Public health laboratories fill small runs of test cartridges and vials by hand, which is slow and uneven. They want a benchtop five-head filling gantry: one technician loads a tray, presses start, and the machine fills it row by row. The laboratories buy by joint tender, so every machine must give the same results, and site staff must be able to change wearing parts with hand tools.

Each cartridge has two 3 mm ports, 10.5 mm apart, that share one dose. The liquids are water-thin, often salty, and sometimes spilt. Nothing may drip between rows. Trays will be made to suit the machine and must always return to the same place. It works indoors, one shift a day. A stop button must cut power to the drives, and the filling head must not sink.

This is a middle-priced product. The maker builds small laboratory machines. At this volume it cannot pay for moulds or casting patterns, and it has few fitters.

| Need | Target or limit |
|---|---|
| Volume | 300 a year |
| Dose, each of five channels | up to 2 ml in one stroke |
| Dose repeatability | within 1% at 1 ml |
| Cartridge pitch in the row | 22 to 24.5 mm |
| Container height, tray included | up to 90 mm |
| Travel between tray and filling tips | 300 × 300 mm, 100 mm upright |
| Speed | 400 mm/s level, 100 mm/s upright |
| Load | 5 kg on the table, 2 kg on the head |
| Pressure in a blocked channel | 12 bar at most |
| Bench space, hoses included | 700 wide × 900 deep × 1,000 mm high |
| Mass | 55 kg at most, for two people to lift |
| Supply | 230 V by IEC C14 lead, 350 W at most |

## Design

**What has to move, and what can stand still**

The brief asks for three travels and a dose. The loads are small: 5 kg on the table, 2 kg on the head, and whatever I add. I take 3 m/s² as the working acceleration, which reaches 400 mm/s in 0.4²/(2 × 3) = 27 mm.

A bridge that travels over a still tray would save depth. It would also need guiding and driving on both sides, and every tube and lead to the head would flex through another 300 mm. The bench is 900 mm deep, so I can afford the other layout: the table slides front to back under a fixed bridge, and the head travels across the bridge and up and down.

The pumps could ride on the head. I estimate them at 11 kg, which would take the mass moving across from about 9 to 20 kg. I hang them behind the bridge and run five 4 mm tubes to the head. The price is long tubes, so each nozzle gets its own check valve. It opens at about 0.3 bar, while the arch of tube above it stands about 0.6 m high and presses with only 0.06 bar.

**Driving the three slides**

For X and Y a ball screw of 4 mm lead would have to turn at 6,000 rpm to give 400 mm/s. A 15 mm toothed belt on a 20-tooth pulley of 3 mm pitch moves 60 mm a turn, so 400 rpm is enough. A 57 mm stepper gives 0.9 N·m there, or 2π × 0.9/0.06 = 94 N, which I rate at 90 N. X needs 9 kg × 3 = 27 N and Y about 25 N.

Z is the reverse case. Its 4 kg with payload weighs 39 N. On a 60 mm belt drive the motor would hold 0.37 N·m all day; on a 4 mm screw it holds 0.025 N·m. At 1,500 rpm the motor's 0.25 N·m gives about 350 N, against the 51 N needed. The screw can run back, so the motor has a power-off brake. The motor stands behind the Z body, above the beam, and turns the screw through a short 1:1 belt. This keeps its weight from hanging out in front.

The needles hang 133 mm ahead of the X blocks' mounting faces. The payload's moment is 20 N × 0.133 m = 2.7 N·m, so X gets two 12 mm rails 50 mm apart, with four blocks. Y gets one 15 mm rail with two blocks under a narrow cover. That is simple to align, but 5 kg at the tray's side edge twists it with 49 N × 0.145 m = 7.1 N·m.

**A dose that repeats**

A peristaltic pump is cheap, but its tube wears and the dose drifts. I choose lapped zirconia plungers, which need no packing. An 8 mm bore has 50.3 mm², so a 41 mm stroke gives 2.06 ml. One percent of 1 ml is then 0.2 mm of stroke, or 18 degrees of a 4 mm screw.

Five motors would allow five different doses, which nobody asks for. One crossbar lifts all five plungers. Their heads float 0.5 mm to each side, so the crossbar cannot bend them in their barrels. They also have 0.15 mm of play along the stroke. That is 7.5 µl at each reversal, and the controller must take it up before it counts the dose.

At 6 bar the five plungers need 5 × 50.3 × 0.6 = 151 N. The closed-loop 86 mm motor is far larger than that. I set its driver to 1.6 A of 4 A and still have 1,500 N running and 2,500 N at the peak. Two 12 mm tie rods carry the screw's thrust from its bearing shelf straight to the lid, at most 1,250 N each.

The generous motor makes a blocked channel dangerous to the tubing. So each inlet seat is itself sprung onto its land with 38 N. The land seals on a mean circle of 7 mm, or 38.5 mm², so it lifts at 9.9 bar and the stroke returns down the intake hose.

All 15 check valves use the same ball, spring and cage. Wetted metal is 316, or 304 for the springs; seats are PTFE and O-rings FKM, because the liquids are salty.

**Reaching two ports at once**

Each channel ends in a hub with two cranked needles, their tips 10.5 mm apart. The nozzles clamp in slots of the nozzle bar, which set the pitch anywhere from 21 to 25 mm. Four corner pieces on the phenolic table leave 290 × 208 mm for the tray. Two 6 mm pins stand up 10 mm inside this space, so the trays need holes for them.

**Making 300 a year without moulds**

Nine aluminium profiles in 6063 give the sides, columns, beam, Z body, Y bed, motor housing and the covers of the three axes. An extrusion die costs far less than a mould, though the nine are still to be costed, and one section brings slots, ledges and screw ports along its whole length. The side profile alone holds the decks' outer edges, the floor, the trim and the column nuts. Extruded faces are not true enough for rails, so each rail lies on a milled seat against a milled shoulder.

Most plates that carry load are milled from 6061. Console, rear panel, floor and decks are laser-cut sheet, 1.5 mm thick. Most wetted pieces are turned from bar. Motors, guides, screws, belts, barrels and most electrics are bought.

Dowels place the columns, beam, Z body and pump unit. The Y bed and the cross members under it have none: the play of both sets of screws lets the bed skew by 1 mm in the 364 mm between cross members, or 0.8 mm over the table's travel. Both joints need dowels too before release.

**Spills, leads and the stop**

The stainless decks are sealed into shallow trays that drain through the rear panel. Leads climb inside the left column, and a drag chain on the beam takes the Z leads to the carriage. The latching stop drops a relay that feeds all four drivers, and the Z brake grips with it.

**Putting it together**

Sides and cross members come first, then the Y module. The floor carries the power electrics and controller and goes in from below on eight screws. The bridge, Z axis and head follow. The pump unit is built on the bench, hung on six screws and plugged in. On site, valve caps and needle hubs open with spanners. A barrel is bonded to its flange and collar with the valve already facing forwards, so each pump changes as one unit, valve body included.

**Checking against the brief**

- **Dose volume:** to be tested. With a 40 mm stroke 2.00 ml would remain after the 0.15 mm of play, which leaves nothing for what slips back while the valves close. The 41 mm stroke gives (41 − 0.15) × 50.3 = 2,055 µl, so 55 µl may slip back.
- **Repeatability of 1%:** to be tested, and so are the split between the two needles of a pair and the agreement between machines.
- **No dripping:** to be tested; liquid below the nozzle valve is held only by its own surface.
- **Spills:** to be tested. The decks drain outside, but the slots beside the Y cover stay open, and the Y motor hangs under openings in the Y bed. A plain motor would let salty liquid run through it towards the electrics, so this one has a shaft seal, and a foam gasket lies between its pilot and the bed. The screws in the table and head are zinc-plated steel, which salt will rust; they must become stainless.
- **Pitch:** met, 21 to 25 mm.
- **Finding 3 mm ports:** to be tested. A 1.2 mm needle has 0.9 mm each side, and the tray's fit between its corner pieces uses up part of that. X, Y and Z run open loop, so a lost step goes unseen until the next homing. The controller must therefore home after each tray, and reject that tray if steps were lost.
- **Container height:** met; the tips rise to 107 mm above the table. At full rear travel a 90 mm container on the tray's back edge passes only 2 mm in front of the pump motor, and a hard overrun could touch it, so the pump unit must sit further back.
- **Travel:** met, 300 × 300 × 100 mm. In the lowest 7 mm the needles would strike the table's 14 mm corner pieces, and in the lowest 3 mm its pins too, so the controller must keep them clear of both.
- **Speed and loads:** met for drive force. Sway of the bridge and twist of the single Y rail are to be tested.
- **Blocked channel:** 9.9 bar by calculation, but 38 N on 33.18 mm² gives 11.5 bar if the seat seals on the land's inner edge of 6.5 mm. That leaves too little for the spring's tolerance and lift, so a weaker spring has to be worked out; to be tested.
- **Bench space:** met without the clear screen asked for below, about 600 × 770 × 880 mm with hoses and intake ends; to be checked with it.
- **Mass:** I estimate 40 kg, and a sum of the pieces comes nearer 45 kg. Both pass without the changes asked for here; to be weighed with them.
- **Supply:** the C14 inlet is met. The 24 V side draws at most 12.6 A, or 302 W. That keeps to 350 W only if the supply is at least 87% efficient; its data must show this, or the drivers' currents must come down. The mains draw is to be measured.
- **Stop and head:** missed. The stop does cut the drives and set the brake, but the relay is a single channel and not a certified safety relay. The brake acts through the Z belt, so a broken belt would let the head sink. A certified two-channel safety relay with two contactors in series must replace the relay, worked by a stop button with two contacts, and it must cut the brake's feed too. The brake must sit on the Z screw itself and open only while Z moves; room for it, and for the safety relay and contactors in the base, has to be worked out.
- **Hand tools:** met for needles, whole pumps, and the caps, balls and springs of the pump valves. A new pair of needles is brought into line by loosening and turning its nozzle. The nozzles' own balls and springs lie behind a pressed seat; changing these, the other pressed seats and the belts on site is to be tested. For work on the electrics the floor comes off from below.
- **One shift a day:** wear is to be tested. Salt that dries overnight in the plungers' 4-micron play can seize them, so the controller needs a rinsing run to end the shift.
- **Price:** not costed. The oversized pump motor is the first place to save. The fitters' hours for 300 a year have to be worked out as well.

The front is open, without a guard, and the cover slots for the moving carriages stay open too. Z can press the needles into a hand with up to 1,000 N at low speed, so a clear screen must close every open side, with a two-contact door switch that drops the drives as the stop does; after a tray change, start alone must bring them back and home them. Its frame, its door and the room that the table and the hoses need have to be worked out. With the other changes it may weigh 55 − 45 = 10 kg.

The model that follows has neither the safety relay with its contactors and two-contact stop button, nor the brake on the Z screw, nor the screen, and it must not be released without them.

design.py (build123d, millimetres) builds the pieces and their assembly, and ends with product, the parts list, where each made piece names the folder of its shop programs. Its other words: bodies: what moves as one, the first standing still; joins: how the copies of a body hold; joints: a tree, each at 0 in the pose drawn; holds_by: the pair that keeps a setting, or hand, or load; loops: pins that close a linkage; couples: gears, screws, belts and cables; springs: their two ends; cables: drawn only; order: each copy with the way it comes from, and how far; show: about six seconds of the product at work; slack: loose by nature, but captive; limp: a chain's hinge; in_place: wound, tied or threaded where it sits; carries: the load of its use; yearly: how many are made in a year; spec: the ratings, loads, sizes and flows of such a product; drives: what moves each axis; tools: tool points with their payload; unit: two parts of one bought reducer or screw. Part 1 of 4:

FILE: design.py
"""Benchtop five-head filling gantry: moving table (Y), fixed bridge (X), needle head (Z) and five ganged plunger pumps."""

import math
from collections import defaultdict
from typing import NamedTuple

from build123d import *


UP, DOWN, RIGHT, LEFT, BACK, FRONT = (Vector(v) for v in ((0, 0, 1), (0, 0, -1), (1, 0, 0), (-1, 0, 0), (0, 1, 0), (0, -1, 0)))
BOTH, CUT = (-1, 1), Mode.SUBTRACT

# ---------------------------------------------------------------- standard parts
PITCH = {3: 0.5, 4: 0.7, 5: 0.8, 6: 1.0, 8: 1.0}  # M8 is the fine thread
CLEAR = {3: 3.4, 4: 4.5, 5: 5.5, 6: 6.6}
COUNTERBORE = {3: 6, 4: 8, 5: 10, 6: 11}
CAP_HEAD = {3: (5.5, 2.5), 4: (7, 3), 5: (8.5, 4), 6: (10, 5)}  # ISO 4762: head, key
BUTTON_HEAD = {3: (5.7, 2), 4: (7.6, 2.5), 5: (9.5, 3)}  # ISO 7380: head, key
CLINCH = {4: (5.4, 7.9, 2), 6: (8.7, 11, 4)}  # shank, body, height
LEAD_IN, SEAT_STOCK, SHOULDER_W, SHOULDER_H = 0.5, 0.5, 3, 1.5  # each rail lies on a milled seat, against a milled shoulder
DOWEL_D, DOWEL_L, DOWEL_TIGHT, DOWEL_LOOSE, DOWEL_DEPTH = 5, 10, 4.97, 5.02, 6.5  # ISO 2338
DOWEL_SLOT_L, DOWEL_SLOT_W = 2, 5.05  # between centres, and across: it takes up the scatter between two dowels that stand far apart
WASHER = (12, 4.3, 1.6)  # DIN 7349 M4
BUFFER_D, BUFFER_L, BUFFER_STUD, OVERRUN = 10, 10, 6, 1  # a slide meets its buffer end-on so far past its range, and presses it in by 1 mm with 390 N


class Guide(NamedTuple):
    rail_w: float
    rail_h: float
    hole_pitch: float
    height: float
    block_w: float
    block_l: float
    across: float
    along: float


class Motor(NamedTuple):
    side: float
    bolts: float
    pilot: float
    flange: float
    shaft_d: float
    shaft_l: float
    hole: float


MGN12, MGN15 = Guide(12, 8, 25, 13, 27, 34.7, 20, 15), Guide(15, 10, 40, 16, 32, 42.1, 25, 20)
NEMA23, NEMA34 = Motor(57, 47.14, 38.1, 5, 8, 24, 5), Motor(86, 69.6, 73, 8, 14, 40, 6.5)
RAIL_SINK, SHAFT_FLAT = 4.5, 0.5
PULLEY_TEETH, BELT_PITCH, PULLEY_D, PULLEY_RIM, PULLEY_HUB, BELT_T = 20, 3, 18.34, 22, 5, 1.3  # HTD 3M
WIDE_BELT, NARROW_BELT, BELT_PLAY = 15, 9, 0.6
SCREW_D, SCREW_LEAD, NUT_D, NUT_L, NUT_FLANGE, NUT_BOLTS = 12, 4, 24, 27, 8, 32 / math.sqrt(2)  # SFU1204
FK_PILOT, FK_SQUARE, FK_FLANGE, FK_RING, FK_NUT, FK_BOLTS = 34, 42, 10, 17, 8, 42 / math.sqrt(2)  # FK10, 27 long
SENSOR_HOLES, SENSOR_TAB, SENSOR_W, SENSOR_DUCT = 8, 6.5, 13.4, 9
SENSOR_PLUG, MOTOR_PLUG, PLUG_WALL = (5, 3.2, 4, 3), (10, 8.3, 7, 7), 0.8  # JST GH 3 way and Micro-Fit 6 way: width, height, length inside and outside the socket
GROMMET_HOLE, SHELF_HOLE, SOCKET_H, PLUG_L, SPACER_STUD, SPACER_THREAD, STUD_FLANGE = 20, 12, 10, 84, 6, 11, 0.8

# ---------------------------------------------------------------- base and console
BASE_W, BASE_L, BASE_H, FOOT_H, SHEET = 440, 465, 110, 15, 1.5
HALF, BASE_TOP = BASE_W / 2, FOOT_H + BASE_H
SIDE_T, SIDE_WALL, SIDE_SLOTS, TOP_SLOT = 26, 2.5, (22, 98), 17.5
SIDE_PORT, SIDE_PORTS = 21.5, (37, 73)
SLOT_LIP, SLOT_BACK, STRIP_W, NUT_BAR = 4, 13, 11, (10, 6, 110)
END_PLAY = 0.4  # at each end of a sawn or laser-cut piece that lies between two others
FLOOR_Z, FLOOR_HALF, LEDGE_Z, LEDGE_T = 17, 193.5, 96, 6
DECK_Z, DECK_IN, DECK_OUT, DECK_LIP = 121.6, 57.6, 193.4, 6
DECK_MID, BEAD, SPOUT_X, SPOUT_W, SPOUT_L, SPOUT_PLAY = (DECK_IN + DECK_OUT) / 2, 3, -50, 20, 8, 1  # spills leave by the spouts, clear of mains inlet and fan
MEMBER_W, MEMBER_H, MEMBERS_Y = 25, 15, (13.5, 377.5)
FEET = [(x * 175.5, y) for x in BOTH for y in (20, 445)]  # they reach under the sides' ledges
CONSOLE_D, SLOPE, NOSE_Y, NOSE_Z, BEND_R, HOOD_RETURN = 100, 42, -102, 51, 2.5, 14
HOOD_R, HOOD_W = BEND_R + SHEET, BASE_W - 2 * SHEET
SLOPE_L = (BASE_TOP - NOSE_Z - HOOD_R * math.cos(math.radians(SLOPE))) / math.sin(math.radians(SLOPE))
BROW_Y = NOSE_Y - HOOD_R * math.sin(math.radians(SLOPE)) + SLOPE_L * math.cos(math.radians(SLOPE))
APRON_H = NOSE_Z - HOOD_R - FOOT_H
POST_W, POST_T, POST_H, CHEEK_SCREWS = 35, 12, 106, (41, 99)
SCREEN, SCREEN_CUT, SCREEN_AT = (136, 82), (116, 70), (-116, -51)
BUTTON_X, BUTTON_STEP, BUTTON_DOWN, BUTTON_HOLE = 143.5, 42.5, 39, 22.5
ROCKER_X, ROCKER_Z, ROCKER_CUT = 145, 30.5, (28, 22)

# ---------------------------------------------------------------- electrics
SUPPLY, SUPPLY_AT = (115, 215, 30), (118, 255)
DRIVER, DRIVER_X, DRIVERS_Y = (118, 34, 75.5), -118, (165, 215, 265, 315)  # Y, X, Z, pump
RELAY_AT, TERMINALS_AT, FUSES_AT, FUSE_STEP, EARTH_AT, BONDS_AT = (15, 175), (18, 285), (-22, 285), 14, (120, 415), (80, 415)
FUSES_H, FUSE_TERMINAL, FUSE_SCREW, FUSE_HEAD, JUMPER_W, JUMPER_T = 18, 11, 3, (5.5, 2), 7, 1
BOARD, BOARD_AT, BOARD_HOLES, STANDOFF_H = (160, 90, 1.6), (-92, 70), [(x, y) for x in (-75, 0, 75) for y in (-40, 40)], 10
BOARD_Z = FLOOR_Z - SHEET + STANDOFF_H
SOCKETS = {  # ways, place on the board
    "pump driver": (6, -59, 39), "Z driver": (6, -39, 39), "X driver": (6, -19, 39), "Y driver": (6, 16, 39),
    "brake": (2, 32, 39), "relay": (3, 45, 39), "supply": (4, 61, 39),
    "screen": (4, -62, -39), "pump full": (3, -46, -39), "pump empty": (3, -33, -39), "X home": (3, -20, -39), "Z home": (3, 12, -39), "Y home": (3, 25, -39),
    "reset": (2, 37, -39), "stop": (5, 50.5, -39), "start": (2, 63, -39)}  # only the stop has five ways, so no other lead takes its place
SOCKET_WAYS = sorted({ways for ways, _, _ in SOCKETS.values()})
INLET_AT, INLET_CUT, FAN_AT, FAN, FAN_T, FAN_BOLTS = (140, 62), (47.5, 27.5), (-70, 64), 60, 15, 50

# ---------------------------------------------------------------- belt drives of X and Y
WEB_T, BLOCK_TOP, WHEEL_GAP, TRAVEL_MOTOR_L = 5, 22, 2, 76
BELT_SPAN = {"Y": 381, "X": 390}
CLAMP_L, CLAMP_SCREWS, FLAG_REACH, HOME_AT = 24, 14, 27, 23
TENSION_T, TENSION_NOSE, TENSION_SLOT = 10, 16, (-2.5, 8)  # slid 8 towards the motor, the idler lets the belt over its flange
TENSION_THREAD = TENSION_NOSE - 2  # tapped through to the axle's hole, so that the screw can draw the idler to the slot's end
BELT_GRIP, BELT_SLIT = WIDE_BELT + 0.5, (PULLEY_D / 2 - 0.1, 1.5)  # depth; place and width
IDLER_BEARINGS, IDLER_SEAT = (1.5, 13.6), 12.99  # N7 seat of two 695 bearings

# ---------------------------------------------------------------- Y axis and table
Y_RANGE, TABLE_Y = (-10, 290), 80
BED_HALF, BED_Z, BED_WALL_TOP, Y_SKIRT_Z, Y_COVER_TOP = 57, 111, 137, 145, 156
BED_PORT, Y_COVER_PORT = (47, 132.5), (51.5, 150.5)
Y_RAIL_L, Y_RAIL_MID, Y_BLOCK_GAP, Y_IDLER, Y_CLAMP_OFF = 400, 220, 50, (31, 48), 27
BED_FLOOR = BED_Z + WEB_T
Y_SEAT_Z, Y_SEAT_HALF = BED_FLOOR + BLOCK_TOP - MGN15.height, MGN15.rail_w / 2 + SHOULDER_W
STOP_L, STOP_T, STOP_FOOT, STOP_H, STOP_BUFFER_Z, STOP_SCREWS, Y_STRIKE = 19, 10, 5, 28, 22, (4, 14.5), 48.5
Y_CARRIAGE, Y_CARRIAGE_T, Y_EDGE, SADDLE = (154, 116, 25), 6, 10, (172, 166, 8)
SADDLE_Z = BED_FLOOR + BLOCK_TOP + Y_CARRIAGE[2]
TABLE, TABLE_GRID, NOTCH = (340, 252, 12), (78, 36.5), (35, 146, 30)
TABLE_TOP = SADDLE_Z + SADDLE[2] + TABLE[2]
LOCATOR, LOCATOR_ARM, LOCATOR_H, LOCATOR_AT, LOCATOR_SCREW = 41, 18, 14, (163, 122), 32
TRAY_PINS = [(-112, -114), (-112, 62), (132, 76)]

# ---------------------------------------------------------------- bridge and X axis
X_RANGE, HEAD_X = (-20, 280), -130
COLUMN_T, COLUMN_D, COLUMN_Y, COLUMN_TOP, COLUMN_WALL, COLUMN_FACE = 30, 120, 335, 460, 3, 4
COLUMN_MID, COLUMN_BACK = COLUMN_Y + COLUMN_D / 2, COLUMN_Y + COLUMN_D
COLUMN_BOLTS, BOLT_WAY, COLUMN_PORT, COLUMN_GROOVE = (353, 390, 427), 14, (21, 55.5), 42
BEAM_H, BEAM_WEB, BEAM_PORT_Z, BEAM_PORTS, BEAM_TOP_PORT = 96, 39, 43, (12, 39, 108), 72
BEAM_Z, BEAM_FLOOR = COLUMN_TOP - BEAM_H / 2, COLUMN_Y + BEAM_WEB
FOOT_DOWELS, BEAM_DOWEL = (345, 445), (41.5, 35)  # they set the bridge square to the table's way
X_RAIL_L, X_RAIL_Z, X_BLOCK_GAP, X_IDLER = 420, 25, 62, -199
X_SEAT = BEAM_WEB - BLOCK_TOP + MGN12.height
X_COVER_L, X_COVER_H, X_COVER_T, X_COVER_SCREWS = 494, 75, 6, 15
X_CARRIAGE_L, X_CARRIAGE_T, X_PAD_L, X_PAD_T, X_PAD_SCREWS, X_PAD_DOWEL = 118, 16, 72, 8, (52, 94), 14
CROSS_T, CROSS_BOTTOM = 10, 299
DUCT_Y, DUCT_Z, DUCT_D, CHAIN_HOLE_X, HARNESS_Z = 412, 70, 28, -200, 280
LINK, LINK_H, LINK_W, LINK_SWING = 20, 19, 45, 42
CHAIN_Y, CHAIN_X, LINKS_LYING, LINKS_BENT, LINKS_ABOVE = 422.5, -169, 11, 9, 9  # the end pieces count as links

# ---------------------------------------------------------------- Z axis and head; depths are measured from the back of the Z body
Z_RANGE = (-80, 20)
Z_BACK, Z_BOTTOM, Z_TOP, Z_W, Z_D, Z_WALL, Z_FRONT, Z_BEVEL = 326, 335, 634, 80, 51.5, 6, -77, 8
Z_PORT_X, Z_PORTS, HOUSING_PORTS = 34.5, (-46.5, -5.5), (5, 64.5)
HOUSING_D, HOUSING_BOTTOM, CAP_T, Z_FOOT_T, LUG, Z_COVER_T, Z_COVER_SCREWS = 70, 480, 7, 10, (48, 10, 12), 2, 17
Z_SCREW_Y, Z_BELT_SPAN, Z_BELT_Z, Z_MOTOR_L, Z_SEAT_HALF = -41, 75, 9.5, 96, 30
DRIVE_Z, DRIVE_T, DRIVE_W, DRIVE_FRONT, DRIVE_SCREWS, DRIVE_DOWELS = 604, 22, 61, -64, (48, 10), 28
MOTOR_PLATE_T, MOTOR_PLATE_SLOT, MOTOR_PLATE_SCREWS = 4, 3, [(x * 22, y) for x in BOTH for y in (-52, -25)]
Z_RAIL_L, Z_RAIL_MID, Z_BLOCKS, Z_HOME = 190, 485, (500, 536), (-21.5, 566)
Z_SHOULDER_L = Z_RAIL_MID + Z_RAIL_L / 2 - Z_BOTTOM
LOW_BUFFER, HIGH_BUFFER, SPACER_L = (19.5, -24), (26.5, -57), 30  # at the drive's peak the lower pair stops the needles 4.7 above the table
FLAG_PIN = 4
LEAD_LOOP_X = 35  # room for two bends of the motor's lead between its loop and the grommet
LUG_RUN_OUT = 0.5  # the threads in the cap's lug go on through the shroud's fillets
BELT_WAY, SHROUD, BRACKET = (61, 31, 4.2), (60, 27, 22, 4), (50, 6, 32)
SLIDER_Z, SLIDER_H, SLIDER_W, SLIDER_FACE = 459, 92, 102, -61.5
FOOT_BOSS = SLIDER_Z + Z_RANGE[0] - OVERRUN - BUFFER_L - SPACER_L - Z_BOTTOM
SLIDER_BACK, PLATE_BACK = -Z_WALL - MGN12.height, -83
PLATE_W, PLATE_T, PLATE_Z, PLATE_H, PLATE_FOOT = 106, 8, 314, 258, (212, 38)
PLATE_HOLE_X, PLATE_HOLE_Z, PLATE_HOLE_STEP, TUBE_CLAMP_SCREWS, SPARE_CLAMP_Z = 46, 419.5, 33.5, 36, 441
PLATE_FACE = Z_BACK + PLATE_BACK - PLATE_T
TUBE_D, TUBE_GRIP, TUBE_STEP, TUBE_CLAMP, TUBE_CLAMP_Z = 4, 3.6, 10, (84, 12, 12), 536
BAR_Z, BAR_H, BAR_D, BAR_W, BAR_FRONT_W, BAR_WALL = 325, 11, 32, 200, 172, 7.3
POCKET_L, POCKET_R, SQUARE_NUT = 20, 2.5, (7, 3.2)
NOZZLE_STEP, NOZZLE_SLOT_STEP, NOZZLE_AHEAD, NOZZLE_D, NOZZLE_H, NECK_D, NECK_L = 24.5, 23, 16, 14, 29, 10, 14
HUB_L, NEEDLE_D, NEEDLE_ROOT, NEEDLE_IN, NEEDLE_OUT, NEEDLE_GAP, NEEDLE_ANGLE, NEEDLE_R = 17, 1.2, 0.9, 4, 35, 10.5, 25, 5
NEEDLE_WALL, NOZZLE_SLOT, CHANNELS = 0.2, 10, range(-2, 3)

# ---------------------------------------------------------------- pump unit; depths are measured from the back of its front plate
PUMP_RANGE = (-21, 20)
PUMP_W, PUMP_D, PUMP_T, PUMP_TOP, PUMP_BOTTOM, LID_T = 274, 100, 10, 630, 310, 12
PUMP_Y = COLUMN_BACK + CROSS_T + PUMP_T
SHELF_Z, SHELF_T, BEARING_SHELF_Z, BEARING_SHELF, RIB_X, RIB_D = 376, 10, 481, (80, 70, 12), 129, 60
P_SCREW_Y, P_MOTOR_L, SHAFT_X, SHAFT_D, SHAFT_SEAT, BUSH_D, BUSH_L, BUSH_FLANGE = 44, 125, 70, 12, 6, 21, 57, 6
COUPLING_Z, COUPLING_D, COUPLING_L = 398, 40, 66
CROSSBAR_Z, CROSSBAR_T, CROSSBAR_W, KEEPER_T, BUTTON_T = 560, 20, 221, 4, 3
P_SENSOR_X, P_SENSORS_Z = -111.25, (515.5, 605.5)
PUMP_STEP, BARREL_Y, BARREL_D, BARREL_Z, BARREL_L, BORE_D = 43.5, 80, 19, 636, 78, 8
PLUNGER_Z, PLUNGER_L = CROSSBAR_Z + CROSSBAR_T - BUTTON_T, 112
STOP_POST_X, STOP_POST_L = 46, 16  # the posts meet the lid 2 past the stroke, 3 before a plunger would strike its collar
TIE_X, TIE_D, TIE_COLLAR, TIE_STOP, TIE_PILOT = 31, 12, 18, 44, 2  # the tie rods carry the screw's thrust to the lid; their collars stop the crossbar 2 below the stroke
TIE_Z = BEARING_SHELF_Z + BEARING_SHELF[2]
TIE_L, PUMP_DOWEL_X, FLANGE_SCREWS = PUMP_TOP - LID_T - TIE_Z, 120, 14.2
COLLAR_Z, VALVE_Z, VALVE_D, VALVE_SHOULDER, CAP_D, CAP_FLOOR, OUTLET_L, INLET_L = 702, 746, 22, 7, 26, 10, 21, 36
CAP_FLATS, CAP_FLATS_Z, VALVE_FLATS, HUB_FLATS = 24, 5, 20, 8
FITTING_D, FITTING_THREAD, FITTING_H, STEM_D, STEM_SPOT, STEM_DEPTH = 8, 5, 8, 8, 1.5, 7.5  # M8 x 1
FITTING_TAP = FITTING_THREAD + 1.5 * PITCH[FITTING_D]
BOND, COLLAR_FLOOR, BARREL_GROOVE = 0.15, 12, (4.4, 6.4, 1.2)  # line of epoxy; groove of the 9 x 1.5 O-ring that keeps the liquid from it

# ---------------------------------------------------------------- check and relief valves; heights count from the seat's face, along the flow
BALL_D, BALL_LIFT, PASSAGE, CHAMBER_D, SEAT_T, SEAT_MOUTH, SEAT_BORE = 4, 1, 2.5, 6.5, 2, 3.6, 2.2
CAGE_D, CAGE_L, CAGE_FLOOR, CAGE_ROOM, CAGE_BORE, CAGE_SLOT, SPRING_D, SPRING_WIRE = 6.4, 10.5, 1, 5, 3.5, (2, 7), 3.2, 0.25
BALL_SEAT = BALL_D / math.sqrt(2) - SEAT_MOUTH / 2  # in a cone of 90 degrees
BALL_STOP = BALL_SEAT + BALL_LIFT + math.sqrt(BALL_D**2 - CAGE_BORE**2) / 2
SPRING_SEAT = BALL_SEAT + math.sqrt(BALL_D**2 - (SPRING_D - 2 * SPRING_WIRE) ** 2) / 2
SPRING_L = CAGE_L - CAGE_FLOOR - SPRING_SEAT
# Each inlet's seat is sprung onto a land of the valve body with 38 N: at 10 bar it lifts, and the stroke goes back down the intake hose
RELIEF_D, RELIEF_T, RELIEF_BORE, RELIEF_LIFT, RELIEF_PLAY, RELIEF_SPRING, LAND_D, LAND_Z = 10.4, 2.5, 11, 0.5, 0.2, (9, 1.1, 9.2), 7.5, 17.3
INLET_SEAT, OUTLET_SEAT, NOZZLE_SEAT = RELIEF_PLAY - LAND_Z, VALVE_SHOULDER + CAP_FLOOR - CAGE_L, 18.5
NOZZLE_SEAT_L, NOZZLE_SEAT_D = NOZZLE_H - FITTING_THREAD - NOZZLE_SEAT, CHAMBER_D + 0.08  # the tube fitting holds it down on its cage
RELIEF_FLOOR = LAND_Z - VALVE_SHOULDER + RELIEF_T + RELIEF_SPRING[2]

# ---------------------------------------------------------------- intakes
STRAINER_D, STRAINER_T, STRAINER_Z = 10, 2, 20
HOSE_D, SINKER_D, SINKER_L, SINKER_NOTCH = 8, 24, 52, (10, 5)
SINKERS = [(290, -128), (258, -32), (324, -50), (298, -20), (296, 70)]  # the mouths, on the bench
BUNDLE_D, CABLE_TIES = 10, [((-234, 492, 239), (2, 5, -3)), ((-125, 507, 196.5), (8, 0, -1)), ((-106, 507, 203), (4, 0, 3))]  # on the pump's harness: place and direction

# Turned outlines: (radius, height), outside and inside
IDLER_H = WIDE_BELT + BELT_PLAY + 2
IDLER_IN = [(5.5, 0), (5.5, 1.5), (IDLER_SEAT / 2, 1.5), (IDLER_SEAT / 2, IDLER_H - 0.5), (7, IDLER_H)]
AXLE_OUT = [(1.9, -22), (2.5, -21.4), (2.5, 0), (6, 0), (6, 1.5), (3.5, 1.5), (3.5, 3.5), (2.5, 3.5), (2.5, 19.6), (2, 19.6), (2, 20.4), (2.5, 20.4), (2.5, 21.1), (2.2, 21.4)]
SPACER_OUT, SPACER_IN = ([(r, 0), (r, IDLER_BEARINGS[1] - IDLER_BEARINGS[0] - 4)] for r in (3.5, 2.55))
TIE_OUT = [(TIE_D / 2 - 0.5, -TIE_PILOT), (TIE_D / 2 - 0.02, 0.5 - TIE_PILOT), (TIE_D / 2 - 0.02, 0), (TIE_COLLAR / 2, 0), (TIE_COLLAR / 2, TIE_STOP), (TIE_D / 2 - 0.02, TIE_STOP),
           (TIE_D / 2 - 0.02, TIE_L + TIE_PILOT - 0.5), (TIE_D / 2 - 0.5, TIE_L + TIE_PILOT)]
BOND_R, LAND_R = BARREL_D / 2 + BOND, BARREL_D / 2 + 0.03  # a short land centres the barrel in its bond
FLANGE_OUT = [(7.45, -4), (7.95, -3.5), (7.95, 0), (18, 0), (18, 15.5), (17.5, 16), (11.1, 16), (11.1, 17.5), (10.3, 21)]
FLANGE_IN = [(4.5, -4), (4.5, 6), (LAND_R, 6), (LAND_R, 8), (BOND_R, 8.2), (BOND_R, 20.8), (BOND_R + 0.2, 21)]
COLLAR_OUT = [(10.3, -2), (11.5, 2.5), (11.5, 15.5), (11, 16), (5, 16), (5, 34.5)]
STEM_OUT = [(3.3, 34.5), (3.3, 35.6), (STEM_D / 2, 35.6), (STEM_D / 2, 38.7), (3.4, 39.3), (3.4, 41.2), (2.25, 41.2), (2.25, 41.9)]  # M8 x 1; its tip squeezes an O-ring by 20%
COLLAR_IN = [(BOND_R + 0.2, -2), (BOND_R, -1.8), (BOND_R, 9.8), (LAND_R, 10), (LAND_R, COLLAR_FLOOR), (1.5, COLLAR_FLOOR), (1.5, STEM_OUT[-1][1])]
VALVE_END = [(VALVE_D / 2, VALVE_SHOULDER), (8.2, VALVE_SHOULDER), (8.2, 9), (9, 9), (9, 13.7), (8.2, 14.5), (8.2, 15.8), (6.5, 15.8),
             (6.5, 16.8)]  # M18 x 1, ending short of the run-out in the cap; the spigot holds the O-ring against suction, squeezed 20%
VALVE_LAND = [(LAND_D / 2, VALVE_END[-1][1]), (LAND_D / 2, LAND_Z)]
VALVE_OUT = [*((r, -z) for r, z in (VALVE_END + VALVE_LAND)[::-1]), *VALVE_END]
VALVE_IN = [(CHAMBER_D / 2, -LAND_Z), (CHAMBER_D / 2, INLET_SEAT + CAGE_L), (PASSAGE / 2, INLET_SEAT + CAGE_L), (PASSAGE / 2, OUTLET_SEAT - SEAT_T), (CHAMBER_D / 2, OUTLET_SEAT - SEAT_T),
            (CHAMBER_D / 2, VALVE_END[-1][1] - LEAD_IN), (CHAMBER_D / 2 + 0.25, VALVE_END[-1][1])]
SEAT_OUT = [(CHAMBER_D / 2 + 0.02, -SEAT_T), (CHAMBER_D / 2 + 0.02, -0.3), (CHAMBER_D / 2 - 0.2, 0)]
SEAT_IN = [(SEAT_BORE / 2, -SEAT_T), (SEAT_BORE / 2, (SEAT_BORE - SEAT_MOUTH) / 2), (SEAT_MOUTH / 2, 0)]
NOZZLE_SEAT_OUT = [(NOZZLE_SEAT_D / 2, -NOZZLE_SEAT_L), (NOZZLE_SEAT_D / 2, SEAT_OUT[1][1]), SEAT_OUT[2]]
NOZZLE_SEAT_IN = [(SEAT_BORE / 2, -NOZZLE_SEAT_L), *SEAT_IN[1:]]
RELIEF_BACK = -RELIEF_PLAY - RELIEF_T
RELIEF_OUT = [(3, RELIEF_BACK - 2), (3.3, RELIEF_BACK - 1.7), (3.3, RELIEF_BACK), (RELIEF_D / 2, RELIEF_BACK), (RELIEF_D / 2, -RELIEF_PLAY)]
RELIEF_IN = [(SEAT_BORE / 2, RELIEF_OUT[0][1]), SEAT_IN[1], (SEAT_MOUTH / 2 - RELIEF_PLAY, -RELIEF_PLAY)]
CAGE_OUT = [(CAGE_D / 2, 0), (CAGE_D / 2, CAGE_L)]
CAGE_IN = [(CAGE_ROOM / 2, 0), (CAGE_ROOM / 2, BALL_STOP), (CAGE_BORE / 2, BALL_STOP), (CAGE_BORE / 2, CAGE_L - CAGE_FLOOR), (SEAT_BORE / 2, CAGE_L - CAGE_FLOOR), (SEAT_BORE / 2, CAGE_L)]
CAP_OUT = [(CAP_D / 2 - 1, 0), (CAP_D / 2, 1), (CAP_D / 2, 12.5), (CAP_D / 2 - 1.5, 14), (7, 14)]
CAP_IN = [(9, 0), (9, 8.4), (8.5, 8.4), (8.5, CAP_FLOOR)]  # M18 x 1
OUTLET_OUT = [*CAP_OUT, (7, OUTLET_L - 0.5), (6.5, OUTLET_L)]
OUTLET_IN = [*CAP_IN, (PASSAGE / 2, CAP_FLOOR), (PASSAGE / 2, 13), (3.5, 13), (3.5, OUTLET_L - FITTING_TAP), (FITTING_D / 2, OUTLET_L - FITTING_TAP), (FITTING_D / 2, OUTLET_L)]
BARB = [(2.8, -12), (2.8, -4), (3.4, -4), (2.4, 0)]  # tail for 5 x 8 hose, from its tip
INLET_OUT = [*CAP_OUT, (7, INLET_L - 13.5), (5.5, INLET_L - 12), *((r, INLET_L + z) for r, z in BARB)]
INLET_IN = [*CAP_IN, (RELIEF_BORE / 2, CAP_FLOOR), (RELIEF_BORE / 2, RELIEF_FLOOR), (PASSAGE / 2, RELIEF_FLOOR), (PASSAGE / 2, INLET_L)]
NOZZLE_OUT = [(NECK_D / 2 - 0.3, -NECK_L), (NECK_D / 2, 0.3 - NECK_L), (NECK_D / 2, 0), (NOZZLE_D / 2, 0), (NOZZLE_D / 2, NOZZLE_H - 1), (NOZZLE_D / 2 - 1, NOZZLE_H)]
HUB_SEAT = [(3.4, -NECK_L), (3.1, 0.4 - NECK_L), (3.1, 2 - NECK_L)]  # squeezes the hub's O-ring by 20%
NOZZLE_IN = [(3, 2 - NECK_L), (3, -3.8), (2.5, -3.8), (2.5, -2), (PASSAGE / 2, -2)]  # M6
NOZZLE_CHAMBER = [(PASSAGE / 2, NOZZLE_SEAT - CAGE_L), (CHAMBER_D / 2, NOZZLE_SEAT - CAGE_L), (CHAMBER_D / 2, NOZZLE_SEAT + SEAT_T), (3.5, NOZZLE_SEAT + SEAT_T + LEAD_IN),
                  (3.5, NOZZLE_H - FITTING_TAP), (FITTING_D / 2, NOZZLE_H - FITTING_TAP), (FITTING_D / 2, NOZZLE_H)]
HUB_OUT = [(2.2, -HUB_L), (3, 2 - HUB_L), (3, -10), (4.5, -9), (4.5, 0), (2.3, 0), (2.3, 1.5), (3, 1.5), (3, 7.8), (2.3, 8.5)]  # M6
HUB_IN = [(0, NEEDLE_IN - HUB_L), (PASSAGE / 2, NEEDLE_IN - HUB_L), (PASSAGE / 2, HUB_OUT[-1][1])]
SINKER_OUT = [(SINKER_D / 2 - 1, 0), (SINKER_D / 2, 1), (SINKER_D / 2, 34), (7, 40), *((r, SINKER_L + z) for r, z in BARB)]
SINKER_IN = [(9, 0), (9, 8), (STRAINER_D / 2 + LEAD_IN, 8), (STRAINER_D / 2, 8 + LEAD_IN), (STRAINER_D / 2, STRAINER_Z), (4, STRAINER_Z), (4, 30), (1.5, 30), (1.5, SINKER_L)]


# ================================================================ places
def frame(origin, z=UP, x=None):
    """A place whose own z and x point the given ways."""
    return Plane(origin=origin, z_dir=z, x_dir=x or (BACK if abs(z.X) > 0.5 else RIGHT)).location


def spot(place, x=0, y=0, z=0):
    return (place * Pos(x, y, z)).position


def way(place, direction=UP):
    return spot(place, *direction) - place.position


def corners(width, height=None):
    return [(x * width / 2, y * (height or width) / 2) for x in BOTH for y in BOTH]


PANEL = Pos(0, BROW_Y, BASE_TOP) * Rot(SLOPE, 0, 0)
EARTH_STUDS = [*(("Floor-1", Pos(*at, FLOOR_Z - SHEET)) for at in (EARTH_AT, BONDS_AT)), ("Rear panel-1", frame((100, BASE_L + SHEET, 70), FRONT))]
WELD_STUDS = [*((f"Deck-{k}", frame((s * 130, 440, DECK_Z), DOWN, LEFT)) for k, s in enumerate(BOTH, 1)), ("Console apron-1", frame((105, SHEET - CONSOLE_D, ROCKER_Z), BACK, UP))]
DRIVES = {"Y": frame((*Y_IDLER, BED_FLOOR), UP, BACK), "X": frame((X_IDLER, BEAM_FLOOR, BEAM_Z), FRONT)}  # on the web, at the idler
CLAMP_AT = {"Y": TABLE_Y + Y_CLAMP_OFF - Y_IDLER[1], "X": HEAD_X - X_IDLER}
Z_UNIT, PUMP = Pos(HEAD_X, Z_BACK, 0), Pos(0, PUMP_Y, 0)
Z_SCREW, Z_MOTOR = Z_UNIT * Pos(0, Z_SCREW_Y, DRIVE_Z - FK_RING), Z_UNIT * Pos(0, Z_SCREW_Y + Z_BELT_SPAN, DRIVE_Z)
P_SCREW, P_MOTOR = PUMP * frame((0, P_SCREW_Y, TIE_Z), DOWN), PUMP * Pos(0, P_SCREW_Y, SHELF_Z)
TRAVEL_MOTORS = [DRIVES[axis] * Pos(BELT_SPAN[axis], 0, -WEB_T) for axis in DRIVES]
BARRELS = [PUMP * Pos(k * PUMP_STEP, BARREL_Y, 0) for k in CHANNELS]
VALVES = [barrel * frame((0, 0, VALVE_Z), FRONT) for barrel in BARRELS]  # z is the way of the flow
NOZZLES = [Pos(HEAD_X + k * NOZZLE_STEP, PLATE_FACE - NOZZLE_AHEAD, BAR_Z + BAR_H) for k in CHANNELS]
SEATS = [valve * Pos(0, 0, z) for z in (INLET_SEAT, OUTLET_SEAT) for valve in VALVES] + [nozzle * frame((0, 0, NOZZLE_SEAT), DOWN) for nozzle in NOZZLES]
MOUTHS = {  # of the sockets on motors and sensors
    "Travel motor": frame((-NEMA23.side / 2 - MOTOR_PLUG[2], 0, -63), LEFT), "Pump motor": frame((-NEMA34.side / 2 - MOTOR_PLUG[2], -8, -22), LEFT),
    "Z motor": frame((0, 0, -Z_MOTOR_L - MOTOR_PLUG[1] / 2 - PLUG_WALL), BACK),
    "Home sensor": frame((0, 0, -SENSOR_PLUG[2]), DOWN), "Pump sensor": frame((0, SENSOR_W / 2 + SENSOR_PLUG[2], 5), BACK)}
LINK_ANGLES = [0] * LINKS_LYING + [180 * (k + 0.5) / LINKS_BENT for k in range(LINKS_BENT)] + [180] * LINKS_ABOVE
CHAIN = [Pos(CHAIN_X, CHAIN_Y, COLUMN_TOP + LINK / 2)]
for angle in LINK_ANGLES[1:]:
    CHAIN.append(Pos(spot(CHAIN[-1], LINK)) * Rot(0, -angle, 0))
BRACKET_AT = spot(CHAIN[-1], 25, 0, LINK / 2)
Z_PULLEY_H, Z_LEAD_Z = NARROW_BELT + BELT_PLAY + 2, round(spot(Z_MOTOR * MOUTHS["Z motor"]).Z)

AT = {
    "Left side": [frame((-HALF, 0, FOOT_H), BACK, LEFT)],
    "Right side": [frame((HALF, BASE_L, FOOT_H), FRONT)],
    "Side strip": [frame((s * HALF, END_PLAY, FOOT_H + z), BACK, UP * s) for s in BOTH for z in SIDE_SLOTS],
    "Top strip": [frame((s * (HALF - TOP_SLOT), BASE_L - END_PLAY, BASE_TOP), FRONT) for s in BOTH],
    "Nut bar": [frame((s * (HALF - SLOT_LIP - NUT_BAR[1] / 2), COLUMN_Y, FOOT_H + z), BACK, UP * s) for s in BOTH for z in SIDE_SLOTS],
    "Cross member": [Pos(0, y, LEDGE_Z + MEMBER_H / 2) for y in MEMBERS_Y],
    "Floor": [Pos(0, 0, FLOOR_Z - SHEET)],
    **dict.fromkeys(("Deck", "Deck seal"), [Pos(s * DECK_MID, BASE_L / 2, DECK_Z) for s in BOTH]),
    "Rear panel": [frame((0, BASE_L + SHEET, FOOT_H), FRONT)],
    "Foot": [Pos(x, y, FLOOR_Z - SHEET) for x, y in FEET],
    "Foot nut": [Pos(x, y, FLOOR_Z) for x, y in FEET],
    "Console post": [frame((s * (HALF - SHEET - POST_W / 2), -POST_T / 2, FLOOR_Z + POST_H / 2), UP * s, RIGHT * s) for s in BOTH],
    "Console hood": [PANEL],
    "Console cheek": [frame((x, 0, FOOT_H), RIGHT) for x in (-HALF, HALF - SHEET)],
    "Console apron": [frame((0, SHEET - CONSOLE_D, FOOT_H), FRONT)],
    "Screen": [PANEL * Pos(*SCREEN_AT)],
    "Push button": [PANEL * Pos(BUTTON_X + s * BUTTON_STEP, -BUTTON_DOWN) for s in BOTH],
    "Stop switch": [PANEL * Pos(BUTTON_X, -BUTTON_DOWN)],
    "Panel nut": [PANEL * frame((BUTTON_X + s * BUTTON_STEP, -BUTTON_DOWN, -SHEET), DOWN) for s in (-1, 0, 1)],
    "Rocker frame": [frame((ROCKER_X, -CONSOLE_D, ROCKER_Z), FRONT)],
    "Mains inlet": [frame((INLET_AT[0], BASE_L + SHEET, INLET_AT[1]), BACK)],
    "Fan": [frame((FAN_AT[0], BASE_L, FAN_AT[1]), FRONT)],
    "Power supply": [Pos(*SUPPLY_AT, FLOOR_Z)],
    "Stepper driver": [Pos(DRIVER_X, y, FLOOR_Z) for y in DRIVERS_Y[:3]],
    "Pump driver": [Pos(DRIVER_X, DRIVERS_Y[3], FLOOR_Z)],
    "Stop relay": [Pos(*RELAY_AT, FLOOR_Z)],
    "Terminal strip": [Pos(*TERMINALS_AT, FLOOR_Z)],
    "Fuse block": [Pos(*FUSES_AT, FLOOR_Z)],
    "Supply washer": [Pos(*SUPPLY_AT) * Pos(x, y, FLOOR_Z - SHEET - WASHER[2]) for x, y in corners(50, 150)],
    "Earth stud": [stud for _, stud in EARTH_STUDS],
    "Weld stud": [stud for _, stud in WELD_STUDS],
    "Earth lug": [stud * Pos(0, 0, SHEET) for _, stud in EARTH_STUDS] + [stud * Pos(0, 0, STUD_FLANGE) for _, stud in WELD_STUDS],
    "Controller board": [Pos(*BOARD_AT, BOARD_Z)],
    "Standoff": [Pos(*BOARD_AT) * Pos(x, y, FLOOR_Z - SHEET) for x, y in BOARD_HOLES],
    **{f"Socket {ways} way": [Pos(*BOARD_AT) * Pos(x, y, BOARD_Z + BOARD[2]) for n, x, y in SOCKETS.values() if n == ways] for ways in SOCKET_WAYS},

    "Y bed": [frame((0, BASE_L, BED_Z), FRONT)],
    "Y cover": [frame((0, BASE_L, Y_SKIRT_Z), FRONT)],
    "Y end plate": [frame((0, 0, BASE_TOP), FRONT), frame((0, BASE_L, BASE_TOP), BACK, LEFT)],
    "Y rail": [frame((0, Y_RAIL_MID, Y_SEAT_Z), UP, BACK)],
    "Y block": [frame((0, TABLE_Y + s * Y_BLOCK_GAP / 2, Y_SEAT_Z), UP, BACK) for s in BOTH],
    "Y carriage": [Pos(0, TABLE_Y, BED_FLOOR + BLOCK_TOP)],
    "End stop": [frame((0, TABLE_Y + end + s * (Y_STRIKE + OVERRUN + BUFFER_L + STOP_T), Y_SEAT_Z), UP, LEFT * s) for s, end in zip(BOTH, Y_RANGE)],
    "Saddle plate": [Pos(0, TABLE_Y, SADDLE_Z)],
    "Table": [Pos(0, TABLE_Y, TABLE_TOP - TABLE[2])],
    "Locator": [Pos(x * LOCATOR_AT[0], TABLE_Y + y * LOCATOR_AT[1], TABLE_TOP) * Rot(0, 0, 90 * k) for k, (x, y) in enumerate(((-1, -1), (1, -1), (1, 1), (-1, 1)))],
    "Tray pin": [Pos(x, TABLE_Y + y, TABLE_TOP - 10) for x, y in TRAY_PINS],
    "Travel motor": TRAVEL_MOTORS,
    "Motor gasket": [TRAVEL_MOTORS[0] * Pos(0, 0, 1.6)],  # between the Y motor's pilot and the floor of its seat
    "Drive pulley": [motor * Pos(0, 0, WEB_T + WHEEL_GAP) for motor in TRAVEL_MOTORS],
    "Idler axle": list(DRIVES.values()),
    "Idler": [drive * Pos(0, 0, WHEEL_GAP) for drive in DRIVES.values()],
    "Idler bearing": [drive * Pos(0, 0, WHEEL_GAP + z) for drive in DRIVES.values() for z in IDLER_BEARINGS],
    "Idler spacer": [drive * Pos(0, 0, WHEEL_GAP + IDLER_BEARINGS[0] + 4) for drive in DRIVES.values()],
    "Idler clip": [drive * Pos(0, 0, WHEEL_GAP + IDLER_BEARINGS[1] + 4.05) for drive in DRIVES.values()],
    "Axle nut": [drive * frame((0, 0, -WEB_T - TENSION_T), DOWN) for drive in DRIVES.values()],
    "Tension block": [drive * Pos(0, 0, -WEB_T - TENSION_T) for drive in DRIVES.values()],
    "Belt clamp": [DRIVES[axis] * Pos(CLAMP_AT[axis], 0, BLOCK_TOP) for axis in DRIVES],
    **{f"{axis} belt": [DRIVES[axis] * Pos(0, 0, WHEEL_GAP + 1 + BELT_PLAY / 2)] for axis in DRIVES},

    "Left column": [frame((-HALF, COLUMN_MID, FOOT_H), UP, LEFT)],
    "Right column": [Pos(HALF, COLUMN_MID, FOOT_H)],
    "Column cap": [frame((s * HALF, COLUMN_MID, COLUMN_TOP), UP, RIGHT * s) for s in BOTH],
    "Hole plug": [frame((s * (HALF + COLUMN_T), y, FOOT_H + z), RIGHT * s) for s in BOTH for z in SIDE_SLOTS for y in COLUMN_BOLTS],
    "Beam": [frame((-HALF, COLUMN_Y, BEAM_Z), RIGHT)],
    "X cover": [frame((-X_COVER_L / 2, COLUMN_Y, BEAM_Z), RIGHT)],
    "Cross plate": [frame((0, COLUMN_BACK, CROSS_BOTTOM), BACK, LEFT)],
    "X rail": [frame((0, BEAM_FLOOR - BLOCK_TOP + MGN12.height, BEAM_Z + s * X_RAIL_Z), FRONT) for s in BOTH],
    "X block": [frame((HEAD_X + x, BEAM_FLOOR - BLOCK_TOP + MGN12.height, BEAM_Z + z), FRONT) for z, x in corners(2 * X_RAIL_Z, X_BLOCK_GAP)],
    "X carriage": [frame((HEAD_X, BEAM_FLOOR - BLOCK_TOP, BEAM_Z), FRONT)],
    "Chain foot": CHAIN[:1], "Chain link": CHAIN[1:-1], "Chain head": CHAIN[-1:],
    "Chain bracket": [frame((BRACKET_AT.X, Z_BACK + HOUSING_D, BRACKET_AT.Z), LEFT)],
    "Base grommet": [frame((SIDE_T - HALF, DUCT_Y, DUCT_Z), RIGHT)],
    "Beam grommet": [frame((-HALF, DUCT_Y, BEAM_Z), RIGHT)],
    "Column grommet": [frame((-HALF - COLUMN_T / 2, COLUMN_BACK, HARNESS_Z), BACK)],
    "Grommet": [Pos(CHAIN_HOLE_X, CHAIN_Y, COLUMN_TOP), Z_UNIT * frame((0, HOUSING_D, Z_LEAD_Z), BACK)],

    "Z body": [Z_UNIT * Pos(0, 0, Z_BOTTOM)],
    "Z cover": [Z_UNIT * Pos(0, Z_FRONT, Z_BOTTOM + END_PLAY)],
    "Z cap": [Z_UNIT * Pos(0, 0, Z_TOP)],
    "Z foot": [Z_UNIT * Pos(0, 0, Z_BOTTOM)],
    "Motor housing": [Z_UNIT * Pos(0, 0, HOUSING_BOTTOM)],
    "Housing floor": [Z_UNIT * Pos(0, 0, HOUSING_BOTTOM - SHEET)],
    **dict.fromkeys(("Z drive plate", "Z motor plate"), [Z_UNIT * Pos(0, 0, DRIVE_Z)]),
    "Spacer": [Z_UNIT * Pos(s * LOW_BUFFER[0], LOW_BUFFER[1], Z_BOTTOM + FOOT_BOSS) for s in BOTH],
    "Z rail": [Z_UNIT * frame((0, -Z_WALL, Z_RAIL_MID), FRONT, UP)],
    "Z block": [Z_UNIT * frame((0, -Z_WALL, z), FRONT, UP) for z in Z_BLOCKS],
    "Z motor": [Z_MOTOR],
    "Z pulley": [Z_MOTOR * Pos(0, 0, Z_BELT_Z), Z_SCREW * frame((0, 0, FK_RING + Z_BELT_Z + Z_PULLEY_H), DOWN)],
    "Z belt": [Z_SCREW * frame((0, 0, FK_RING + Z_BELT_Z + 1 + BELT_PLAY / 2), UP, BACK)],
    "Z ball screw": [Z_SCREW],
    "Z ball nut": [Z_UNIT * Pos(0, Z_SCREW_Y, SLIDER_Z)],
    "Screw support": [Z_SCREW, P_SCREW],
    "Lock nut": [screw * Pos(0, 0, FK_RING) for screw in (Z_SCREW, P_SCREW)],
    "End bearing": [Z_UNIT * Pos(0, Z_SCREW_Y, Z_BOTTOM - 7), PUMP * Pos(0, P_SCREW_Y, PUMP_TOP - LID_T)],
    "Z slider": [Z_UNIT * Pos(0, SLIDER_BACK, SLIDER_Z)],
    "Flag pin": [Z_UNIT * frame((Z_HOME[0], SLIDER_BACK - 6, Z_HOME[1] - Z_RANGE[1] - 1), BACK)],
    "Nozzle plate": [Z_UNIT * frame((0, PLATE_BACK, PLATE_Z), FRONT)],
    "Tube clamp": [frame((HEAD_X, PLATE_FACE, TUBE_CLAMP_Z), FRONT)],
    "Nozzle bar": [Pos(HEAD_X, PLATE_FACE, BAR_Z)],
    "Nozzle body": NOZZLES,
    "Nozzle nut": [nozzle * frame((0, NOZZLE_AHEAD - BAR_D + BAR_WALL, -BAR_H / 2), BACK) for nozzle in NOZZLES],
    "Nozzle screw": [nozzle * frame((0, -NECK_D / 2 - 16, -BAR_H / 2), FRONT) for nozzle in NOZZLES],
    "Needle hub": [nozzle * Pos(0, 0, -NECK_L) for nozzle in NOZZLES],
    "Hub seal": [nozzle * Pos(0, 0, 0.8 - NECK_L) for nozzle in NOZZLES],
    "Needle": [nozzle * Rot(0, 0, turn) * Pos(NEEDLE_ROOT, 0, NEEDLE_IN - NECK_L - HUB_L) for nozzle in NOZZLES for turn in (0, 180)],

    "Pump plate": [PUMP * frame((0, 0, PUMP_BOTTOM), FRONT)],
    "Pump lid": [PUMP * Pos(0, 0, PUMP_TOP - LID_T)],
    "Motor shelf": [PUMP * Pos(0, 0, SHELF_Z)],
    "Bearing shelf": [PUMP * Pos(0, 0, BEARING_SHELF_Z)],
    "Pump rib": [PUMP * Pos(s * RIB_X, RIB_D / 2, SHELF_Z + SHELF_T) for s in BOTH],
    "Pump cover": [PUMP * frame((0, PUMP_D + SHEET, SHELF_Z), FRONT)],
    "Shelf grommet": [PUMP * frame((-88, 18, SHELF_Z), DOWN)],
    "Pump motor": [P_MOTOR],
    "Coupling": [PUMP * Pos(0, P_SCREW_Y, COUPLING_Z)],
    "Pump ball screw": [P_SCREW],
    "Pump ball nut": [PUMP * Pos(0, P_SCREW_Y, CROSSBAR_Z)],
    "Guide shaft": [PUMP * Pos(s * SHAFT_X, P_SCREW_Y, SHELF_Z + SHELF_T - SHAFT_SEAT) for s in BOTH],
    "Ball bushing": [PUMP * frame((s * SHAFT_X, P_SCREW_Y, CROSSBAR_Z + CROSSBAR_T), DOWN) for s in BOTH],
    "Tie rod": [PUMP * Pos(s * TIE_X, P_SCREW_Y, TIE_Z) for s in BOTH],
    "Crossbar": [PUMP * Pos(0, P_SCREW_Y, CROSSBAR_Z)],
    "Stop post": [PUMP * Pos(s * STOP_POST_X, P_SCREW_Y, CROSSBAR_Z + CROSSBAR_T) for s in BOTH],
    "Keeper": [PUMP * Pos(0, BARREL_Y, CROSSBAR_Z + CROSSBAR_T)],
    "Pump flag": [PUMP * frame((-CROSSBAR_W / 2 - SHEET, P_SCREW_Y, CROSSBAR_Z), RIGHT)],
    "Pump flange": [barrel * Pos(0, 0, PUMP_TOP) for barrel in BARRELS],
    "Barrel": [barrel * Pos(0, 0, BARREL_Z) for barrel in BARRELS],
    "Plunger": [barrel * Pos(0, 0, PLUNGER_Z) for barrel in BARRELS],
    "Pump collar": [barrel * Pos(0, 0, COLLAR_Z) for barrel in BARRELS],
    "Barrel seal": [barrel * Pos(0, 0, COLLAR_Z + COLLAR_FLOOR + BARREL_GROOVE[2] / 2) for barrel in BARRELS],
    "Stem seal": [barrel * Pos(0, 0, COLLAR_Z + STEM_OUT[-2][1] + 0.4) for barrel in BARRELS],
    "Valve body": VALVES,
    "Outlet cap": [valve * Pos(0, 0, VALVE_SHOULDER) for valve in VALVES],
    "Inlet cap": [valve * frame((0, 0, -VALVE_SHOULDER), DOWN) for valve in VALVES],
    "Cap seal": [valve * Pos(0, 0, s * (VALVE_SHOULDER + CAP_FLOOR - 0.6)) for s in BOTH for valve in VALVES],
    "Check ball": [seat * Pos(0, 0, BALL_SEAT) for seat in SEATS],
    "Check spring": [seat * Pos(0, 0, SPRING_SEAT) for seat in SEATS],
    "Ball cage": SEATS, "Relief seat": SEATS[:len(VALVES)], "Valve seat": SEATS[len(VALVES):-len(NOZZLES)], "Nozzle seat": SEATS[-len(NOZZLES):],
    "Relief spring": [seat * frame((0, 0, RELIEF_BACK), DOWN) for seat in SEATS[:len(VALVES)]],
    "Tube fitting": [valve * Pos(0, 0, VALVE_SHOULDER + OUTLET_L) for valve in VALVES] + [nozzle * Pos(0, 0, NOZZLE_H) for nozzle in NOZZLES],
    "Sinker": [frame((x, y, SINKER_D / 2), BACK) * Rot(0, 0, 45) for x, y in SINKERS],
    "Harness plug": [Pos(-176, 504.5, 213) * Rot(0, 20, 0)],

    "Home sensor": [*(drive * Pos(HOME_AT, 0, 0) for drive in DRIVES.values()), Z_UNIT * frame((Z_HOME[0], -Z_WALL, Z_HOME[1]), FRONT, DOWN)],
    "Pump sensor": [PUMP * frame((P_SENSOR_X, 0, z), BACK, UP) for z in P_SENSORS_Z],  # the lower one sees the barrels full, the upper one empty
}
RAILS = [(AT["Y rail"][0], MGN15, Y_RAIL_L, "Y rail-1", "Y bed"), *((place, MGN12, X_RAIL_L, f"X rail-{k}", "Beam") for k, place in enumerate(AT["X rail"], 1)),
         (AT["Z rail"][0], MGN12, Z_RAIL_L, "Z rail-1", "Z body")]
AT["Earth nut"] = [lug * Pos(0, 0, 1) for lug in AT["Earth lug"]]  # each on a toothed washer, which is not drawn
BUFFERS = [  # the copy that each is screwed into, its place, and the wall's thickness if the thread goes through
    *((f"End stop-{k}", stop * frame((0, STOP_T, STOP_BUFFER_Z), BACK), STOP_T) for k, stop in enumerate(AT["End stop"], 1)),
    *((column, frame((s * HALF, BEAM_FLOOR - BLOCK_TOP - X_CARRIAGE_T / 2, BEAM_Z), LEFT * s), COLUMN_FACE) for s, column in zip(BOTH, ("Left column", "Right column"))),
    *((f"Spacer-{k}", spacer * Pos(0, 0, SPACER_L), 0) for k, spacer in enumerate(AT["Spacer"], 1)),
    *(("Z drive plate", Z_UNIT * frame((s * HIGH_BUFFER[0], HIGH_BUFFER[1], DRIVE_Z - DRIVE_T), DOWN), 0) for s in BOTH)]
AT["Buffer"] = [place for _, place, _ in BUFFERS]
AT["Strainer"] = [sinker * Pos(0, 0, STRAINER_Z - STRAINER_T) for sinker in AT["Sinker"]]
PLUGGED = {"Motor plug": ("Travel motor", "Z motor", "Pump motor"), "Sensor plug": ("Home sensor", "Pump sensor")}
AT["Cable tie"] = [frame(at, Vector(along), UP.cross(Vector(along))) for at, along in CABLE_TIES]
AT.update({plug: [place * MOUTHS[unit] for unit in units for place in AT[unit]] for plug, units in PLUGGED.items()})
AT["Pulley screw"] = [pulley * Rot(0, 0, turn) * frame((NEMA23.shaft_d / 2 - flat + 4, 0, -PULLEY_HUB / 2), RIGHT)
                      for pulley in AT["Drive pulley"] + AT["Z pulley"] for turn, flat in ((0, SHAFT_FLAT), (90, 0))]


# ================================================================ holes and screws: each pattern stands once, for all the pieces that it joins
class Bore(NamedTuple):
    at: Vector
    way: Vector
    d: float
    depth: float
    end: str = "through"  # or "flat", or "point"
    thread: int = 0
    thread_depth: float = 0
    fit: bool = False  # reamed or bored to size, with a lead-in
    slot: float = 0  # milled as a slot, so long between centres
    slot_way: Vector = RIGHT


BORES, SCREWS, SCREWED_TO, PINNED_TO, AT["Dowel"] = defaultdict(list), defaultdict(list), {}, {}, []


def holes(copy, points, along, d, depth, **kind):
    """Holes in the piece of that copy, entering at the points."""
    piece, _, number = copy.partition("-")
    back = AT[piece][int(number or 1) - 1].inverse()
    for point in points:
        new = Bore(spot(back, *point), way(back, along), d, depth, **kind)
        if not any((old.at - new.at).length < 0.01 and old.d == d for old in BORES[piece]):
            BORES[piece].append(new)


def tapped(copy, points, along, size, engaged=0, wall=0):
    """Tapped through a wall, or blind with room under the screw's tip."""
    pitch = PITCH[size]
    thread = wall or round(engaged + 1.5 * pitch + 0.1, 1)
    holes(copy, points, along, round(size - pitch, 1), wall or round(thread + 1.5 * pitch + 0.1, 1), end="through" if wall else "point", thread=size, thread_depth=thread)


def fix(screw, along, points, through, into=None, sink=0, wall=0, gap=0, hole=0):
    """Screws that pass through {copy: thickness} and enter the thread of another copy at the points. Gives their step of the assembly."""
    size, length = map(int, screw.rpartition("M")[2].split("x"))
    points, back = [Vector(point) for point in points], sum(through.values()) + gap
    grip = back - sink
    if sink:
        holes(next(iter(through)), [point - along * back for point in points], along, COUNTERBORE[size], sink, end="flat")
    for copy, thickness in through.items():
        holes(copy, [point - along * back for point in points], along, hole or CLEAR[size], thickness)
        back -= thickness
    if into:
        tapped(into, points, along, size, length - grip, wall)
    put = [f"{screw}-{len(SCREWS[screw]) + k + 1}" for k in range(len(points))]
    SCREWS[screw] += [Plane(origin=point - along * grip, z_dir=-along).location for point in points]
    SCREWED_TO.update(dict.fromkeys(put, into if not into or "-" in into else into + "-1"))
    return [{"put": put, "from": -along, "travel": length + 5}]


def dowel(along, points, tight, loose, walls=(0, 0), slot=None):
    """Pins across a joint at the points: pressed into one copy, a sliding fit in the other, which lies the given way.
    The holes are blind, or go through the walls. The last pin may lie in a slot, which runs the given way and holds it only across"""
    points = [Vector(point) for point in points]
    for copy, mouths, direction, d, wall in zip((tight, loose), (points, points[:-1] if slot else points), (-along, along), (DOWEL_TIGHT, DOWEL_LOOSE), walls):
        holes(copy, mouths, direction, d, wall or DOWEL_DEPTH, end="through" if wall else "point", fit=True)
    if slot:
        holes(loose, points[-1:], along, DOWEL_SLOT_W, DOWEL_DEPTH, end="flat", fit=True, slot=DOWEL_SLOT_L, slot_way=way(AT[loose][0].inverse(), slot))
    put = [f"Dowel-{len(PINNED_TO) + k + 1}" for k in range(len(points))]
    AT["Dowel"] += [frame(point - along * DOWEL_L / 2, along) for point in points]
    PINNED_TO.update(dict.fromkeys(put, tight + "-1"))
    return [{"put": put, "from": along, "travel": DOWEL_L}]


def spots(place, points, z=0):
    return [spot(place, x, y, z) for x, y in points]


FIX = defaultdict(list)

# Base
for k, (s, side, column) in enumerate(((-1, "Left side", "Left column"), (1, "Right side", "Right column")), 1):
    ports = [(s * (HALF - SIDE_PORT), FOOT_H + z) for z in SIDE_PORTS]
    FIX["floor"] += fix("Button screw M4x8", UP, [(s * (FLOOR_HALF - 6), y, FLOOR_Z) for y in (45, 170, 295, 420)], {"Floor": SHEET}, side, wall=LEDGE_T)
    for n, y in enumerate(MEMBERS_Y, 1):
        FIX["members"] += fix("Cap screw M4x20", DOWN, [(s * 182.5, y + t * 6, LEDGE_Z) for t in BOTH], {f"Cross member-{n}": MEMBER_H}, side, wall=LEDGE_T, sink=1)
    FIX["posts"] += fix("Cap screw M4x20", BACK, [(x, 0, z) for x, z in ports], {f"Console post-{k}": POST_T}, side)
    FIX["rear panel"] += fix("Button screw M4x10", FRONT, [(x, BASE_L, z) for x, z in ports], {"Rear panel": SHEET}, side)
    FIX["console"] += fix("Button screw M4x8", LEFT * s, [(s * (HALF - SHEET), -POST_T / 2, z) for z in CHEEK_SCREWS], {f"Console cheek-{k}": SHEET}, f"Console post-{k}")
    feet = [Vector(s * HALF, y, FOOT_H + z) for z in SIDE_SLOTS for y in COLUMN_BOLTS]
    for n in (0, 1):
        FIX[column] += fix("Cap screw M6x14", LEFT * s, [p + LEFT * s * SLOT_LIP for p in feet[3 * n:3 * n + 3]], {column: COLUMN_FACE}, f"Nut bar-{2 * k - 1 + n}", gap=SLOT_LIP, wall=NUT_BAR[1])
    ends = [Vector(s * HALF, COLUMN_Y + y, BEAM_Z + t * BEAM_PORT_Z) for y, t in [(y, t) for y in BEAM_PORTS for t in BOTH] + [(BEAM_TOP_PORT, 1)]]
    FIX["beam"] += fix("Cap screw M4x16", LEFT * s, ends, {column: COLUMN_FACE}, "Beam")
    FIX[column + " dowels"] = dowel(LEFT * s, [(s * HALF, y, FOOT_H + BASE_H / 2) for y in FOOT_DOWELS], column, side, (COLUMN_FACE, SIDE_WALL))
    FIX["beam dowels"] += dowel(RIGHT * s, [(s * HALF, COLUMN_Y + BEAM_DOWEL[0], BEAM_Z + t * BEAM_DOWEL[1]) for t in BOTH], "Beam", column, (0, COLUMN_FACE))
    for points, d in ((feet, BOLT_WAY), (ends, 7.5)):  # ways in for the screws and their driver
        holes(column, [p + RIGHT * s * COLUMN_T for p in points], LEFT * s, d, COLUMN_WALL)
    FIX["column caps"] += fix("Button screw M4x8", DOWN, [(s * (HALF + COLUMN_PORT[0]), COLUMN_MID + t * COLUMN_PORT[1], COLUMN_TOP) for t in BOTH], {f"Column cap-{k}": SHEET}, column)
    FIX["X cover"] += fix("Button screw M4x12", BACK, [(s * (HALF + COLUMN_PORT[0]), COLUMN_Y, BEAM_Z + t * X_COVER_SCREWS) for t in BOTH], {"X cover": X_COVER_T}, column, wall=9)
FIX["screen"] = fix("Button screw M3x6", way(PANEL), spots(AT["Screen"][0], corners(126, 56)), {"Console hood": SHEET}, "Screen", wall=5)
for k, washer in enumerate(AT["Supply washer"], 1):  # the screws enter the supply's case by 2.9; it allows 3
    FIX["supply"] += fix("Button screw M4x6", UP, [spot(washer, z=WASHER[2] + SHEET)], {f"Supply washer-{k}": WASHER[2], "Floor": SHEET}, "Power supply")
AT["Fan nut"] = [AT["Fan"][0] * Pos(x, y, FAN_T) for x, y in corners(FAN_BOLTS)]
FIX["fan"] = fix("Button screw M4x20", FRONT, [nut.position for nut in AT["Fan nut"]], {"Rear panel": SHEET, "Fan": FAN_T})
FIX["board"] = fix("Button screw M3x6", DOWN, spots(AT["Controller board"][0], BOARD_HOLES), {"Controller board": BOARD[2]})
AT["Floor nut"] = []
